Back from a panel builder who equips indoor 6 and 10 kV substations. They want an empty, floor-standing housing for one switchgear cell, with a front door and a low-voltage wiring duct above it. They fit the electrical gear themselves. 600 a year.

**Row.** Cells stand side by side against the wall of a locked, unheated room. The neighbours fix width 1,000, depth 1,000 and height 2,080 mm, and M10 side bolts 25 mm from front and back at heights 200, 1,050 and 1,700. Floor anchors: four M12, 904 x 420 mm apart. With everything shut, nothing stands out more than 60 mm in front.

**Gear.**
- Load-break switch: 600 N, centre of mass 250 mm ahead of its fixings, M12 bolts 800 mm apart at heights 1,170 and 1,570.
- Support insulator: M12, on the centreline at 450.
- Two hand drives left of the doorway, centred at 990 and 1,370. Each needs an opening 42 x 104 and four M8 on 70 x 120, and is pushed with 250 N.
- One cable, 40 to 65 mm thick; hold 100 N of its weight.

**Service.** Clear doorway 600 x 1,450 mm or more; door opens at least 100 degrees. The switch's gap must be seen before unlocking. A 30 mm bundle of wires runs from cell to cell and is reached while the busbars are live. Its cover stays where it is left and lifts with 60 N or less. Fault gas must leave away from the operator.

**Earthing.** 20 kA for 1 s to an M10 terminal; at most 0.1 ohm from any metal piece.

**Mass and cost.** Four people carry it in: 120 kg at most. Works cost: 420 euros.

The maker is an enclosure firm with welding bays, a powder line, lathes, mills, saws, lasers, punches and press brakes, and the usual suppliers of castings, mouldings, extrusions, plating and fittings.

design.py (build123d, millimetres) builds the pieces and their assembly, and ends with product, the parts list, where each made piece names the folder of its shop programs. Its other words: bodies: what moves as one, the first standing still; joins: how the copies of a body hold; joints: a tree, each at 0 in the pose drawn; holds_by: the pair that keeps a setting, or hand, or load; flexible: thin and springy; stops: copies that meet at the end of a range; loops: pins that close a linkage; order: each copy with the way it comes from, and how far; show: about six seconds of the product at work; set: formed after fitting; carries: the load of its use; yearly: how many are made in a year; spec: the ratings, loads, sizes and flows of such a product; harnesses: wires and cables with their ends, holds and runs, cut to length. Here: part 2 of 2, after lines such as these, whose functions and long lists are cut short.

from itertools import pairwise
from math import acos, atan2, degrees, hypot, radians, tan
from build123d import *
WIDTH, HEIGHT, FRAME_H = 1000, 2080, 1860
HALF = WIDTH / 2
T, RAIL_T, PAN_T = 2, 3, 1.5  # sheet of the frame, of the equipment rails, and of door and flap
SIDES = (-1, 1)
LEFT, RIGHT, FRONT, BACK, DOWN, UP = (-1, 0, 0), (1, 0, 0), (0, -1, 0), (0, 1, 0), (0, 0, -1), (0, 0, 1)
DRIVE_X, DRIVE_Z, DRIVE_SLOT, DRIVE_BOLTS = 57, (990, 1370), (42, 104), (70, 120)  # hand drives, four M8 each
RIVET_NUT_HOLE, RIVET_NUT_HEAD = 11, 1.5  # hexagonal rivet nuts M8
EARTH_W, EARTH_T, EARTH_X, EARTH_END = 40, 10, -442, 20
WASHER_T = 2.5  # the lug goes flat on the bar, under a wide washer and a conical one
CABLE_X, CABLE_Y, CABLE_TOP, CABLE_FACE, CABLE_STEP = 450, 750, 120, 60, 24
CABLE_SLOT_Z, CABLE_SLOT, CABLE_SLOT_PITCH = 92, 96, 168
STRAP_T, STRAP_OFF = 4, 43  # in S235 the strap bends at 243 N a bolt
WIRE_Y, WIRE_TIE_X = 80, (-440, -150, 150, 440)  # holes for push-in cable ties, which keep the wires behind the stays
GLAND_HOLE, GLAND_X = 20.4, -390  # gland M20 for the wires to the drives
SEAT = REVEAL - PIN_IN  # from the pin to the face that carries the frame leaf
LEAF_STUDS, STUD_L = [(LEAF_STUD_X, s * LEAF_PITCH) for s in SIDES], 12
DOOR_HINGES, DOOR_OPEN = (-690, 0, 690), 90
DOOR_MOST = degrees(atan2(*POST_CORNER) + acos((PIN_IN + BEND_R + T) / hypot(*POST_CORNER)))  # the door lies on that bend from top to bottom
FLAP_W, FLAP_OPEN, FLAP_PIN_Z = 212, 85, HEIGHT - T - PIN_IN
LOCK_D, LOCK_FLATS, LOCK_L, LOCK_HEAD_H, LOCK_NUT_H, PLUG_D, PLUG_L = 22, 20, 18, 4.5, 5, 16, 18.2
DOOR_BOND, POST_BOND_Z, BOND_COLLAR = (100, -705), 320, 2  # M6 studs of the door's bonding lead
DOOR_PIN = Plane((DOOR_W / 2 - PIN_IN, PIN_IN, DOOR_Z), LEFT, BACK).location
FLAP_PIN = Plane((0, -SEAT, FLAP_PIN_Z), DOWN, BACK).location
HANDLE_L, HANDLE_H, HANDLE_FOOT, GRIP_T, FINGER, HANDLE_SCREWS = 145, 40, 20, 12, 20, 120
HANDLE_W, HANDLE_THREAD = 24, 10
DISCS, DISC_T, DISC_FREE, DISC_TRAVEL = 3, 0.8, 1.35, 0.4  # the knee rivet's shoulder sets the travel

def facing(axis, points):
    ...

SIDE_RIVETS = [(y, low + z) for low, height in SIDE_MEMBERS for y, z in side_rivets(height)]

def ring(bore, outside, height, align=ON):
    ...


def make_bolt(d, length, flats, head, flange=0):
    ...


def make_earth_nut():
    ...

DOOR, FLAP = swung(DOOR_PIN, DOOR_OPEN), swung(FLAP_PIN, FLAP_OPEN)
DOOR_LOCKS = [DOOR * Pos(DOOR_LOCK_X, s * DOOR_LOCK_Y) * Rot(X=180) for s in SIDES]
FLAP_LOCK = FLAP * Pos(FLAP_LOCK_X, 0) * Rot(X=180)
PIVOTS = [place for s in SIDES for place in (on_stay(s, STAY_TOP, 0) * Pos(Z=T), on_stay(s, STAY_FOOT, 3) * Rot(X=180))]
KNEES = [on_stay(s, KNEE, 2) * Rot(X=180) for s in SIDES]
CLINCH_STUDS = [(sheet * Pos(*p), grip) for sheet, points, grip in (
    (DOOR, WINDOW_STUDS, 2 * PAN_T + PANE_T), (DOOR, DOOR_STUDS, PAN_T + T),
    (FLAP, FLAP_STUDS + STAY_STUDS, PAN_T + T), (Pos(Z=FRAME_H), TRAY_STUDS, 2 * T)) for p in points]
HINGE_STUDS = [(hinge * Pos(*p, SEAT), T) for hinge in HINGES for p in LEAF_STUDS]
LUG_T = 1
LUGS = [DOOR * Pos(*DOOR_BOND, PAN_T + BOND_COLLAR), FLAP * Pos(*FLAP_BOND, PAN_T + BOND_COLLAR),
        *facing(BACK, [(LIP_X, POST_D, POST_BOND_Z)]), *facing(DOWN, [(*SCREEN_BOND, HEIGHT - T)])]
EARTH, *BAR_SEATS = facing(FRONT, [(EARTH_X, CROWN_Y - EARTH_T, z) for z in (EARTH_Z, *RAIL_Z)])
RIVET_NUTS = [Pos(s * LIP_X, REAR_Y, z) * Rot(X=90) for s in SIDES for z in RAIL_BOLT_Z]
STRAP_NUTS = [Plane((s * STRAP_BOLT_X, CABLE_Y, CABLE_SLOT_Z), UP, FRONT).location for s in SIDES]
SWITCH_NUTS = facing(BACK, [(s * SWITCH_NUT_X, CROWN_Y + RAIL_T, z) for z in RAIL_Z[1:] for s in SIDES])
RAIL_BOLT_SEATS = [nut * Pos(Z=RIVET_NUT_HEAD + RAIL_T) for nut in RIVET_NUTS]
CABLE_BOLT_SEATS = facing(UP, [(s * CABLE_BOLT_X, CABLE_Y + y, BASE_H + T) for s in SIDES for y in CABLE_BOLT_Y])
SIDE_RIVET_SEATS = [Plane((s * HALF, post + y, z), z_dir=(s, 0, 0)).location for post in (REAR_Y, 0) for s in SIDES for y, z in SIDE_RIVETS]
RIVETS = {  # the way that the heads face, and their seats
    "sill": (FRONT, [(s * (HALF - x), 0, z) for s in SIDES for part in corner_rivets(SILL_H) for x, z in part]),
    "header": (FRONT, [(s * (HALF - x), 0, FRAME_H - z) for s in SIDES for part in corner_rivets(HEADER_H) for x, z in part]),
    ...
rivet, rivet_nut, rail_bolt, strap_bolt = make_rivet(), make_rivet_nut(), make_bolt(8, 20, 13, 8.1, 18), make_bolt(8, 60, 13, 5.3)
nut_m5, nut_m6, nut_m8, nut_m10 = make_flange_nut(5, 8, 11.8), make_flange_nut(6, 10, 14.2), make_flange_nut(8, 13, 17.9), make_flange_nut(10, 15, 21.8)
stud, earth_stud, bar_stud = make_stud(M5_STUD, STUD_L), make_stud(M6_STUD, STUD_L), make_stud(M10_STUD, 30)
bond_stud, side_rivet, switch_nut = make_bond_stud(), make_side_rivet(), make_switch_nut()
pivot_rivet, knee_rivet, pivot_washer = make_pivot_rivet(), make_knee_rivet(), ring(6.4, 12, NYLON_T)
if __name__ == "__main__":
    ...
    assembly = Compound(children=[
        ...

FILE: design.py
        *[place * pivot_rivet for place in PIVOTS],  # Pivot rivet
        *[place * pivot_washer for place in PIVOTS],  # Pivot washer
        *[place * stud for place, _ in CLINCH_STUDS],  # Stud
        *[place * Pos(Z=grip) * nut_m5 for place, grip in CLINCH_STUDS + HINGE_STUDS],  # Nut M5
        *[place * Pos(Z=-BOND_COLLAR) * bond_stud for place in LUGS[:2]],  # Bond stud
        *[place * Pos(Z=-T) * earth_stud for place in LUGS[2:]],  # Earth stud
        *[place * Pos(Z=LUG_T) * nut_m6 for place in LUGS],  # Nut M6
        *[place * rivet_nut for place in RIVET_NUTS + STRAP_NUTS],  # Rivet nut
        *[place * switch_nut for place in SWITCH_NUTS],  # Switch nut
        *[place * rail_bolt for place in RAIL_BOLT_SEATS + CABLE_BOLT_SEATS],  # Rail bolt
        *[place * Pos(Z=STRAP_OFF + STRAP_T) * strap_bolt for place in STRAP_NUTS],  # Strap bolt
        *[place * Pos(Z=-2 * T) * Rot(X=180) * nut_m8 for place in CABLE_BOLT_SEATS],  # Nut M8
        *[place * Pos(Z=-EARTH_T - RAIL_T) * bar_stud for place in BAR_SEATS],  # Bar stud
        *[place * nut_m10 for place in BAR_SEATS],  # Nut M10
        EARTH * Pos(Z=-EARTH_T) * Rot(X=180) * make_bolt(10, 40, 16, 6.4),  # Earth bolt-1
        EARTH * ring(10.5, 30, WASHER_T),  # Earth washer-1
        EARTH * Pos(Z=WASHER_T) * ring(10.5, 23, WASHER_T),  # Conical washer-1
        EARTH * Pos(Z=2 * WASHER_T) * make_earth_nut(),  # Earth nut-1
        *[place * side_rivet for place in SIDE_RIVET_SEATS],  # Side rivet
        *[place * rivet for way, seats in RIVETS.values() for place in facing(way, seats)],  # Rivet
    ])


def copies(piece, first, last):
    return [f"{piece}-{n}" for n in range(first, last + 1)]


def made(material, finish, *names):
    return {name: {"folder": name.lower().replace(" ", "_"), "material": material, "finish": finish} for name in names}


def bought(name, grams, *thread, at=((0, 0),), material="mild steel S235", finish="zinc steel"):
    piece = {"bought": name, "material": material, "finish": finish, "grams": grams}
    if thread:
        male, d, pitch, start, end = thread
        piece["threads"] = [{"male": male, "d": d, "pitch": pitch, "from": [x, y, start], "to": [x, y, end]} for x, y in at]
    return piece


def hinge(name, on, moves, at, axis, **more):
    return {"name": name, "type": "hinge", "on": on, "moves": moves, "at": at, "axis": axis, **more}


def z_of(place):
    return Plane(place).z_dir


def put(way, travel, *names):
    return {"put": list(names), "from": way, "travel": travel}


def set_rivets(*rows):
    row_of = [row for row, (_, seats) in RIVETS.items() for _ in seats]
    return [put(RIVETS[row][0], 20, *[f"Rivet-{n}" for n, its in enumerate(row_of, 1) if its == row]) for row in rows]


def rivet_sides(post):
    """Both sides of the rear frame (0) or the front frame (1), from outside."""
    count = len(SIDE_RIVETS)
    return [put(way, 20, *copies("Side rivet", n * count + 1, (n + 1) * count)) for n, way in enumerate((LEFT, RIGHT), 2 * post)]


def pivot(n):
    return [f"Pivot rivet-{n}", f"Pivot washer-{n}"]


def discs(n):
    return copies("Disc spring", DISCS * (n - 1) + 1, DISCS * n)


def knee(n):
    return [f"Knee rivet-{n}", f"Friction washer-{n}", *discs(n)]


def fit_stay(n, outward, inward):
    """A stay is riveted on the bench, and goes onto the tray's studs."""
    top, foot = 2 * n - 1, 2 * n
    return [{"group": f"stay {n}", "steps": [
        {"put": [f"Lower link-{n}"]},
        *[put(outward, 30, name) for name in (f"Friction washer-{n}", f"Upper link-{n}", *discs(n), f"Knee rivet-{n}")],
        *[put(inward, 30, name) for name in (f"Pivot washer-{foot}", f"Stay bracket-{n}")],
        *[put(outward, 30, name) for name in (f"Pivot rivet-{foot}", f"Pivot washer-{top}", f"Stay bracket-{n + 2}")],
        put(inward, 30, f"Pivot rivet-{top}"),
    ]}, put(UP, 15, f"@stay {n}")]


def bonding_lead(name, n, pan_out, frame_out, length, via):
    ends = {end: {"on": f"{stud}-{n}", "by": "ring M6", "at": lug.position, "out": out, "row": z_of(lug)}
            for end, stud, lug, out in (("pan", "Bond stud", LUGS[n - 1], pan_out), ("frame", "Earth stud", LUGS[n + 1], frame_out))}
    return {"name": name, "after": "Pin clip-5", "ends": ends, "runs": [{"via": ["pan", length, *via, "frame"], "cover": "sleeve"}],
            "wires": [["PE", "pan.1", "frame.1", "6 mm2 flex green-yellow"]]}


# One lock serves both hands: its barrel, with the stops, goes into the cut-out a quarter turn round
KEY_LOCK = "quarter-turn cabinet lock M22 x 18, double-bit 5, left or right, ramped steel cam 45 x 4, grip 26"
WING_LOCK = "quarter-turn cabinet lock M22 x 18, wing knob, ramped steel cam 45 x 4, grip 26"
CABINET_HINGE = "concealed cabinet hinge, 120 deg, removable pin 6, studs M5, zinc-plated steel"
DOOR_IN, FLAP_IN = z_of(DOOR), z_of(FLAP)
RAILS = ("Insulator rail-1", "Switch rail-1", "Switch rail-2")
STUDS_IN = {"Door-1": copies("Stud", 1, 10), "Flap-1": copies("Stud", 11, 18), "Duct tray-1": copies("Stud", 19, 22)}

product = {
    "name": "Medium-voltage switchgear cell housing",
    "yearly": 600,
    "pieces": {
        **made("galvanised steel DX51D", "zinc steel", "Left post", "Right post", "Sill", "Header", "Sill plate", "Header plate",
               "Left rear post", "Right rear post", "Rear bottom tie", "Rear top tie", "Gusset", "Side base", "Side rail", "Side top tie",
               "Insulator rail", "Switch rail", "Cable rail", "Duct tray", "Screen",
               "Stay bracket", "Upper link", "Lower link"),
        **made("steel DC01", "light grey paint", "Door", "Flap", "Pane retainer"),
        **made("mild steel S235", "zinc steel", "Earth bar", "Cable strap"),
        **{name: {**piece, "set": True} for name, piece in made("cold-heading steel C10C", "zinc steel", "Pivot rivet", "Knee rivet").items()},
        **made("PC", "clear", "Pane"),
        "Handle": bought("bow handle with finger grooves, 120 centres, M5 inserts, black polyamide", 70, False, 5, 0.8, 0, HANDLE_THREAD,
                         at=[(0, s * HANDLE_SCREWS / 2) for s in SIDES], material="PA6-GF30", finish="black plastic"),
        "Flap pull": bought("mushroom knob 30 x 25, M5 insert, black polyamide", 13, False, 5, 0.8, 0, HANDLE_THREAD,
                            material="PA6-GF30", finish="black plastic"),
        "Frame leaf": bought(CABINET_HINGE, 72, True, 5, 0.8, SEAT + 1, SEAT + STUD_L, at=LEAF_STUDS),
        "Door leaf": bought(CABINET_HINGE, 50),
        "Hinge pin": bought(CABINET_HINGE, 10),
        "Handle screw": {"bought": "ISO7380 M5x10", "finish": "zinc steel"},  # fitted with thread locker
        "Pin clip": {"bought": "DIN6799 5"},
        "Door lock barrel": bought(KEY_LOCK, 28, True, LOCK_D, 1.5, 0, -LOCK_L, material="zinc die-cast", finish="chrome"),
        "Door lock plug": bought(KEY_LOCK, 25, material="zinc die-cast", finish="chrome"),
        "Door lock cam": bought(KEY_LOCK, 34),
        "Door lock nut": bought(KEY_LOCK, 10, False, LOCK_D, 1.5, 0, LOCK_NUT_H),
        "Flap lock barrel": bought(WING_LOCK, 28, True, LOCK_D, 1.5, 0, -LOCK_L, material="zinc die-cast", finish="black paint"),
        "Flap lock knob": bought(WING_LOCK, 55, material="zinc die-cast", finish="black paint"),
        "Flap lock cam": bought(WING_LOCK, 34),
        "Flap lock nut": bought(WING_LOCK, 10, False, LOCK_D, 1.5, 0, LOCK_NUT_H),
        "Pivot washer": {"bought": "NYLON M6"},
        "Disc spring": {**bought("disc spring DIN 2093 B, 20 x 10.2 x 0.8, 748 N", 1.5, material="spring steel", finish="blackened steel"), "flexible": True},
        "Friction washer": {"bought": "NYLON M10"},
        "Pane spacer": bought("steel spacer 10 x 5.3 x 3, zinc plated", 1.3),
        "Bond stud": bought("earthing weld stud M6 x 12, contact collar 14 x 2, steel", 4.6, True, 6, 1, BOND_COLLAR, STUD_L),
        "Bar stud": {"bought": "STUD M10x30"},
        "Switch nut": bought("self-clinching nut M12, hole 17, for sheet 3, zinc plated", 17, False, 12, 1.75, -2.8, 8.5, material="steel, class 8"),
        "Stud": {"bought": "STUD M5x12"},
        "Earth stud": {"bought": "STUD M6x12"},
        "Rail bolt": bought("hex flange bolt M8 x 20, class 8.8, zinc plated, DIN 6921", 17, True, 8, 1.25, -2.5, -20, material="steel, class 8.8"),
        "Strap bolt": {"bought": "ISO4017 M8x60"},
        "Earth bolt": {"bought": "ISO4017 M10x40"},
        "Earth washer": bought("large or penny washer ISO7093 M10, 30 x 2.5, zinc steel", 12),
        "Conical washer": bought("conical spring washer DIN 6796 M10", 6, material="spring steel"),  # pressed flat
        "Earth nut": {"bought": "ISO4032 M10"},
        **{f"Nut M{d}": bought(f"serrated flange nut M{d}, class 8, zinc plated, DIN 6923", grams, False, d, pitch, 0, d, material="steel, class 8")
           for d, pitch, grams in ((5, 0.8, 2), (6, 1, 4), (8, 1.25, 8), (10, 1.5, 13))},
        "Rivet nut": {**bought("hexagonal blind rivet nut M8, flat head, sheet 0.5-3, steel", 8, False, 8, 1.25, -4.9, -12.9), "set": True},
        "Rivet": {**bought("steel blind rivet 4.8 x 10, dome, zinc steel, grip 4 to 6", 2.3), "set": True},
        "Side rivet": {**bought("steel blind rivet 4.8 x 10, countersunk 120 deg, ISO 15980, zinc steel, grip 4 to 6", 2), "set": True},
    },
    "bodies": {
        "frame": ["Left post-1"],
        "door": ["Door-1", "Pane-1", "Pane retainer-1", "Handle-1", "Bond stud-1", "Nut M6-1", *STUDS_IN["Door-1"], *copies("Door leaf", 1, 3),
                 *copies("Pane spacer", 1, 4), *copies("Handle screw", 1, 2), *copies("Door lock barrel", 1, 2),
                 *copies("Door lock nut", 1, 2), *copies("Nut M5", 1, 10)],
        "lower cam": ["Door lock plug-1", "Door lock cam-1"],
        "upper cam": ["Door lock plug-2", "Door lock cam-2"],
        "flap": ["Flap-1", "Flap pull-1", "Handle screw-3", "Flap lock barrel-1", "Flap lock nut-1", "Bond stud-2", "Nut M6-2", *STUDS_IN["Flap-1"], *copies("Door leaf", 4, 5),
                 *copies("Stay bracket", 3, 4), *copies("Nut M5", 11, 18), *pivot(1), *pivot(3)],
        "flap cam": ["Flap lock knob-1", "Flap lock cam-1"],
        "left upper link": ["Upper link-1"],
        "left lower link": ["Lower link-1", *knee(1)],
        "right upper link": ["Upper link-2"],
        "right lower link": ["Lower link-2", *knee(2)],
        "strap": ["Cable strap-1"],
    },
    "joins": [
        ["Bond stud-1", "Door-1", "weld"], ["Bond stud-2", "Flap-1", "weld"],  # by capacitor discharge
        # Clinched: the sheet flows into a groove under a ribbed head
        *[[stud, sheet, "press"] for sheet, studs in STUDS_IN.items() for stud in studs],
        *[[stud, sheet, "press"] for stud, sheet in zip(copies("Earth stud", 1, 2), ("Right post-1", "Screen-1"))],
        *[[stud, rail, "press"] for stud, rail in zip(copies("Bar stud", 1, 3), RAILS)],
        *[[f"Switch nut-{n}", f"Switch rail-{rail}", "press"] for n, rail in enumerate((1, 1, 2, 2), 1)],
        *[[f"Pivot rivet-{n}", f"Stay bracket-{bracket}", "stake"] for n, bracket in enumerate((3, 1, 4, 2), 1)],
        *[[f"Knee rivet-{n}", f"Lower link-{n}", "stake"] for n in (1, 2)],
    ],
    "joints": [
        hinge("door", "frame", "door", DOOR_PIN.position, UP, range=[-DOOR_OPEN, DOOR_MOST - DOOR_OPEN], holds_by="hand"),
        # The locks turn at any time, and catch only when door or flap is shut
        hinge("lower lock", "door", "lower cam", DOOR_LOCKS[0].position, -DOOR_IN, range=[0, 90], after={"door": -DOOR_OPEN}),
        hinge("upper lock", "door", "upper cam", DOOR_LOCKS[1].position, DOOR_IN, range=[0, 90], after={"door": -DOOR_OPEN}),
        # The disc springs and friction washers of both knees hold the flap
        hinge("flap", "frame", "flap", FLAP_PIN.position, LEFT, range=[-FLAP_OPEN, 0], holds_by=["Disc spring-1", "Upper link-1"]),
        hinge("flap lock", "flap", "flap cam", FLAP_LOCK.position, FLAP_IN, range=[0, 90], after={"flap": -FLAP_OPEN}),
        hinge("left stay", "frame", "left lower link", PIVOTS[1].position, RIGHT),
        hinge("left knee", "left lower link", "left upper link", KNEES[0].position, RIGHT),
        hinge("right stay", "frame", "right lower link", PIVOTS[3].position, RIGHT),
        hinge("right knee", "right lower link", "right upper link", KNEES[1].position, RIGHT),
        # Without a cable the strap lies loose on its bolts; they are screwed in to clamp one
        {"name": "strap", "type": "slide", "on": "frame", "moves": "strap", "at": [0, CABLE_Y - STRAP_OFF, CABLE_SLOT_Z], "axis": BACK,
         "range": [0, STRAP_OFF - RIVET_NUT_HEAD], "holds_by": "hand"},
    ],
    "loops": [
        {"between": ["left upper link", "flap"], "at": PIVOTS[0].position, "axis": RIGHT},
        {"between": ["right upper link", "flap"], "at": PIVOTS[2].position, "axis": RIGHT},
    ],
    "stops": [
        {"joint": "door", "at": -DOOR_OPEN, "between": ["Door-1", "Left post-1"]},
        {"joint": "door", "at": DOOR_MOST - DOOR_OPEN, "between": ["Door-1", "Right post-1"]},
        {"joint": "flap", "at": -FLAP_OPEN, "between": ["Flap-1", "Duct tray-1"]},
        {"joint": "flap", "at": 0, "between": ["Upper link-1", "Lower link-1"]},
        {"joint": "flap", "at": 0, "between": ["Upper link-2", "Lower link-2"]},
        {"joint": "strap", "at": 0, "between": ["Cable strap-1", "Strap bolt-1"]},
        {"joint": "strap", "at": STRAP_OFF - RIVET_NUT_HEAD, "between": ["Cable strap-1", "Rivet nut-13"]},
    ],
    "order": [
        {"put": ["Left rear post-1", "Right rear post-1"]},
        put(FRONT, 20, *copies("Rivet nut", 1, 12)),
        put(FRONT, 80, "Rear bottom tie-1", "Rear top tie-1"),
        *set_rivets("rear ties"),
        put(FRONT, 80, *copies("Gusset", 1, 4)),
        *set_rivets("gussets left", "gussets right", "gussets low", "gussets high"),
        {"group": "rails", "steps": [{"put": list(RAILS)}, put(BACK, 70, *copies("Bar stud", 1, 3), *copies("Switch nut", 1, 4))]},
        put(FRONT, 50, "@rails"),
        put(FRONT, 40, *copies("Rail bolt", 1, 12)),
        {"group": "earth bar", "steps": [
            {"put": ["Earth bar-1"]},
            put(BACK, 50, "Earth bolt-1"),
            *[put(FRONT, 40, name) for name in ("Earth washer-1", "Conical washer-1", "Earth nut-1")],
        ]},
        put(FRONT, 40, "@earth bar"),
        put(FRONT, 30, *copies("Nut M10", 1, 3)),
        put(FRONT, 60, *copies("Side base", 1, 2), *copies("Side rail", 1, 4), *copies("Side top tie", 1, 2)),
        *rivet_sides(0),
        {"group": "front frame", "steps": [
            {"put": ["Left post-1", "Right post-1"]},
            put(FRONT, 20, "Earth stud-1"),
            put(BACK, 20, *copies("Sill plate", 1, 2), *copies("Header plate", 1, 2)),
            put(FRONT, 80, "Sill-1", "Header-1"),
            *set_rivets("sill", "header"),
            put(FRONT, 40, *copies("Frame leaf", 1, 3)),
            put(BACK, 20, *copies("Nut M5", 23, 28)),
        ]},
        put(FRONT, 60, "@front frame"),
        *rivet_sides(1),
        {"group": "cable rail", "steps": [{"put": ["Cable rail-1"]}, put(FRONT, 20, *copies("Rivet nut", 13, 14))]},
        put(UP, 150, "@cable rail"),
        put(UP, 40, *copies("Rail bolt", 13, 16)),
        {"put": copies("Nut M8", 1, 2), "path": [[0, 0, -30], [0, -150, 0], [100, 0, 0]]},
        {"put": copies("Nut M8", 3, 4), "path": [[0, 0, -30], [0, -150, 0], [-100, 0, 0]]},
        put(FRONT, 40, "Cable strap-1"),
        put(FRONT, 70, *copies("Strap bolt", 1, 2)),
        {"group": "tray", "steps": [{"put": ["Duct tray-1"]}, put(DOWN, 20, *STUDS_IN["Duct tray-1"])]},
        put(UP, 40, "@tray"),
        *set_rivets("tray"),
        *fit_stay(1, LEFT, RIGHT),
        *fit_stay(2, RIGHT, LEFT),
        put(UP, 12, *copies("Nut M5", 19, 22)),
        {"group": "screen", "steps": [
            {"put": ["Screen-1"]},
            put(UP, 20, "Earth stud-2"),
            put(FRONT, 40, *copies("Frame leaf", 4, 5)),
            put(BACK, 20, *copies("Nut M5", 29, 32)),
        ]},
        put(UP, 100, "@screen"),
        *set_rivets("screen"),
        {"group": "door", "steps": [
            {"put": ["Door-1"]},
            put(-DOOR_IN, 20, *STUDS_IN["Door-1"]),
            put(DOOR_IN, 30, "Bond stud-1"),  # then the door is coated
            put(DOOR_IN, 30, "Pane-1", *copies("Pane spacer", 1, 4), *copies("Door leaf", 1, 3)),
            put(DOOR_IN, 30, "Pane retainer-1"),
            put(DOOR_IN, 30, *copies("Nut M5", 1, 10)),
            put(-DOOR_IN, 30, "Handle-1"),
            put(DOOR_IN, 30, *copies("Handle screw", 1, 2)),
            put(-DOOR_IN, 40, "Door lock barrel-1", "Door lock plug-1"),
            put(-DOOR_IN, 40, "Door lock barrel-2", "Door lock plug-2"),
            put(DOOR_IN, 40, *copies("Door lock nut", 1, 2)),
            put(DOOR_IN, 40, *copies("Door lock cam", 1, 2)),
        ]},
        {"put": ["@door"], "path": [-3.5 * DOOR_IN, [0, -60, 0]]},
        put(UP, 45, *copies("Hinge pin", 1, 3)),
        {"group": "flap", "steps": [
            {"put": ["Flap-1"]},
            put(-FLAP_IN, 20, *STUDS_IN["Flap-1"]),
            put(FLAP_IN, 30, "Bond stud-2"),  # then the flap is coated
            put(FLAP_IN, 30, *copies("Door leaf", 4, 5)),
            put(FLAP_IN, 30, *copies("Nut M5", 11, 14)),
            put(-FLAP_IN, 30, "Flap pull-1"),
            put(FLAP_IN, 30, "Handle screw-3"),
            put(-FLAP_IN, 40, "Flap lock barrel-1", "Flap lock knob-1"),
            put(FLAP_IN, 40, "Flap lock nut-1"),
            put(FLAP_IN, 40, "Flap lock cam-1"),
        ]},
        {"put": ["@flap"], "path": [-30 * FLAP_IN, [0, -60, 0]]},
        put(LEFT, 45, *copies("Hinge pin", 4, 5)),
        put(FLAP_IN, 12, *copies("Nut M5", 15, 18)),
        put(FRONT, 20, *copies("Pin clip", 1, 5)),
        *[put(z_of(lug), 20, f"Nut M6-{n}") for n, lug in enumerate(LUGS, 1)],
    ],
    "harnesses": [
        bonding_lead("Door bond", 1, UP, LEFT, 420, [[320, -70, 310], [275, -10, 320], [330, 60, 320]]),
        bonding_lead("Flap bond", 2, RIGHT, RIGHT, 255, [[270, -45, 2040], [330, 10, 2035]]),
    ],
    "carries": [{"on": ["Switch rail-1", "Switch rail-2"], "newtons": 600}],  # the switch, which hangs out in front of them
    # The housing stands by itself; in service it is anchored, and the electrical ratings are those of the equipped cell
    "spec": {
        "size": [WIDTH, None, None], "volts": 10000, "amps": 630, "hz": 50, "ka": 20, "bil_kv": 75, "cooling": "AN", "ip": "IP00", "grams": 105000,
        "mates": [["Earth bolt-1", "stud M10"], ["Side base-1", "floor anchors"], ["Switch rail-1", "switch frame"],
                  ["Insulator rail-1", "insulator foot"], ["Left post-1", "hand drives"], ["Right post-1", "next cubicle"],
                  ["Duct tray-1", "gland hole M20", [GLAND_X, WIRE_Y, FRAME_H], DOWN]],
        "loads": [{"on": "Left post-1", "newtons": 250, "way": BACK, "at": [DRIVE_X - HALF, 0, DRIVE_Z[0] + DRIVE_BOLTS[1] / 2]}],
    },
    "show": [
        {"move": {"door": -DOOR_OPEN, "flap": -FLAP_OPEN}, "seconds": 2},
        {"move": {"lower lock": 90, "upper lock": 90, "flap lock": 90}, "seconds": 1},
        {"move": {"lower lock": 0, "upper lock": 0, "flap lock": 0}, "seconds": 1},
        {"move": {"door": 0, "flap": 0}, "seconds": 2},
    ],
}
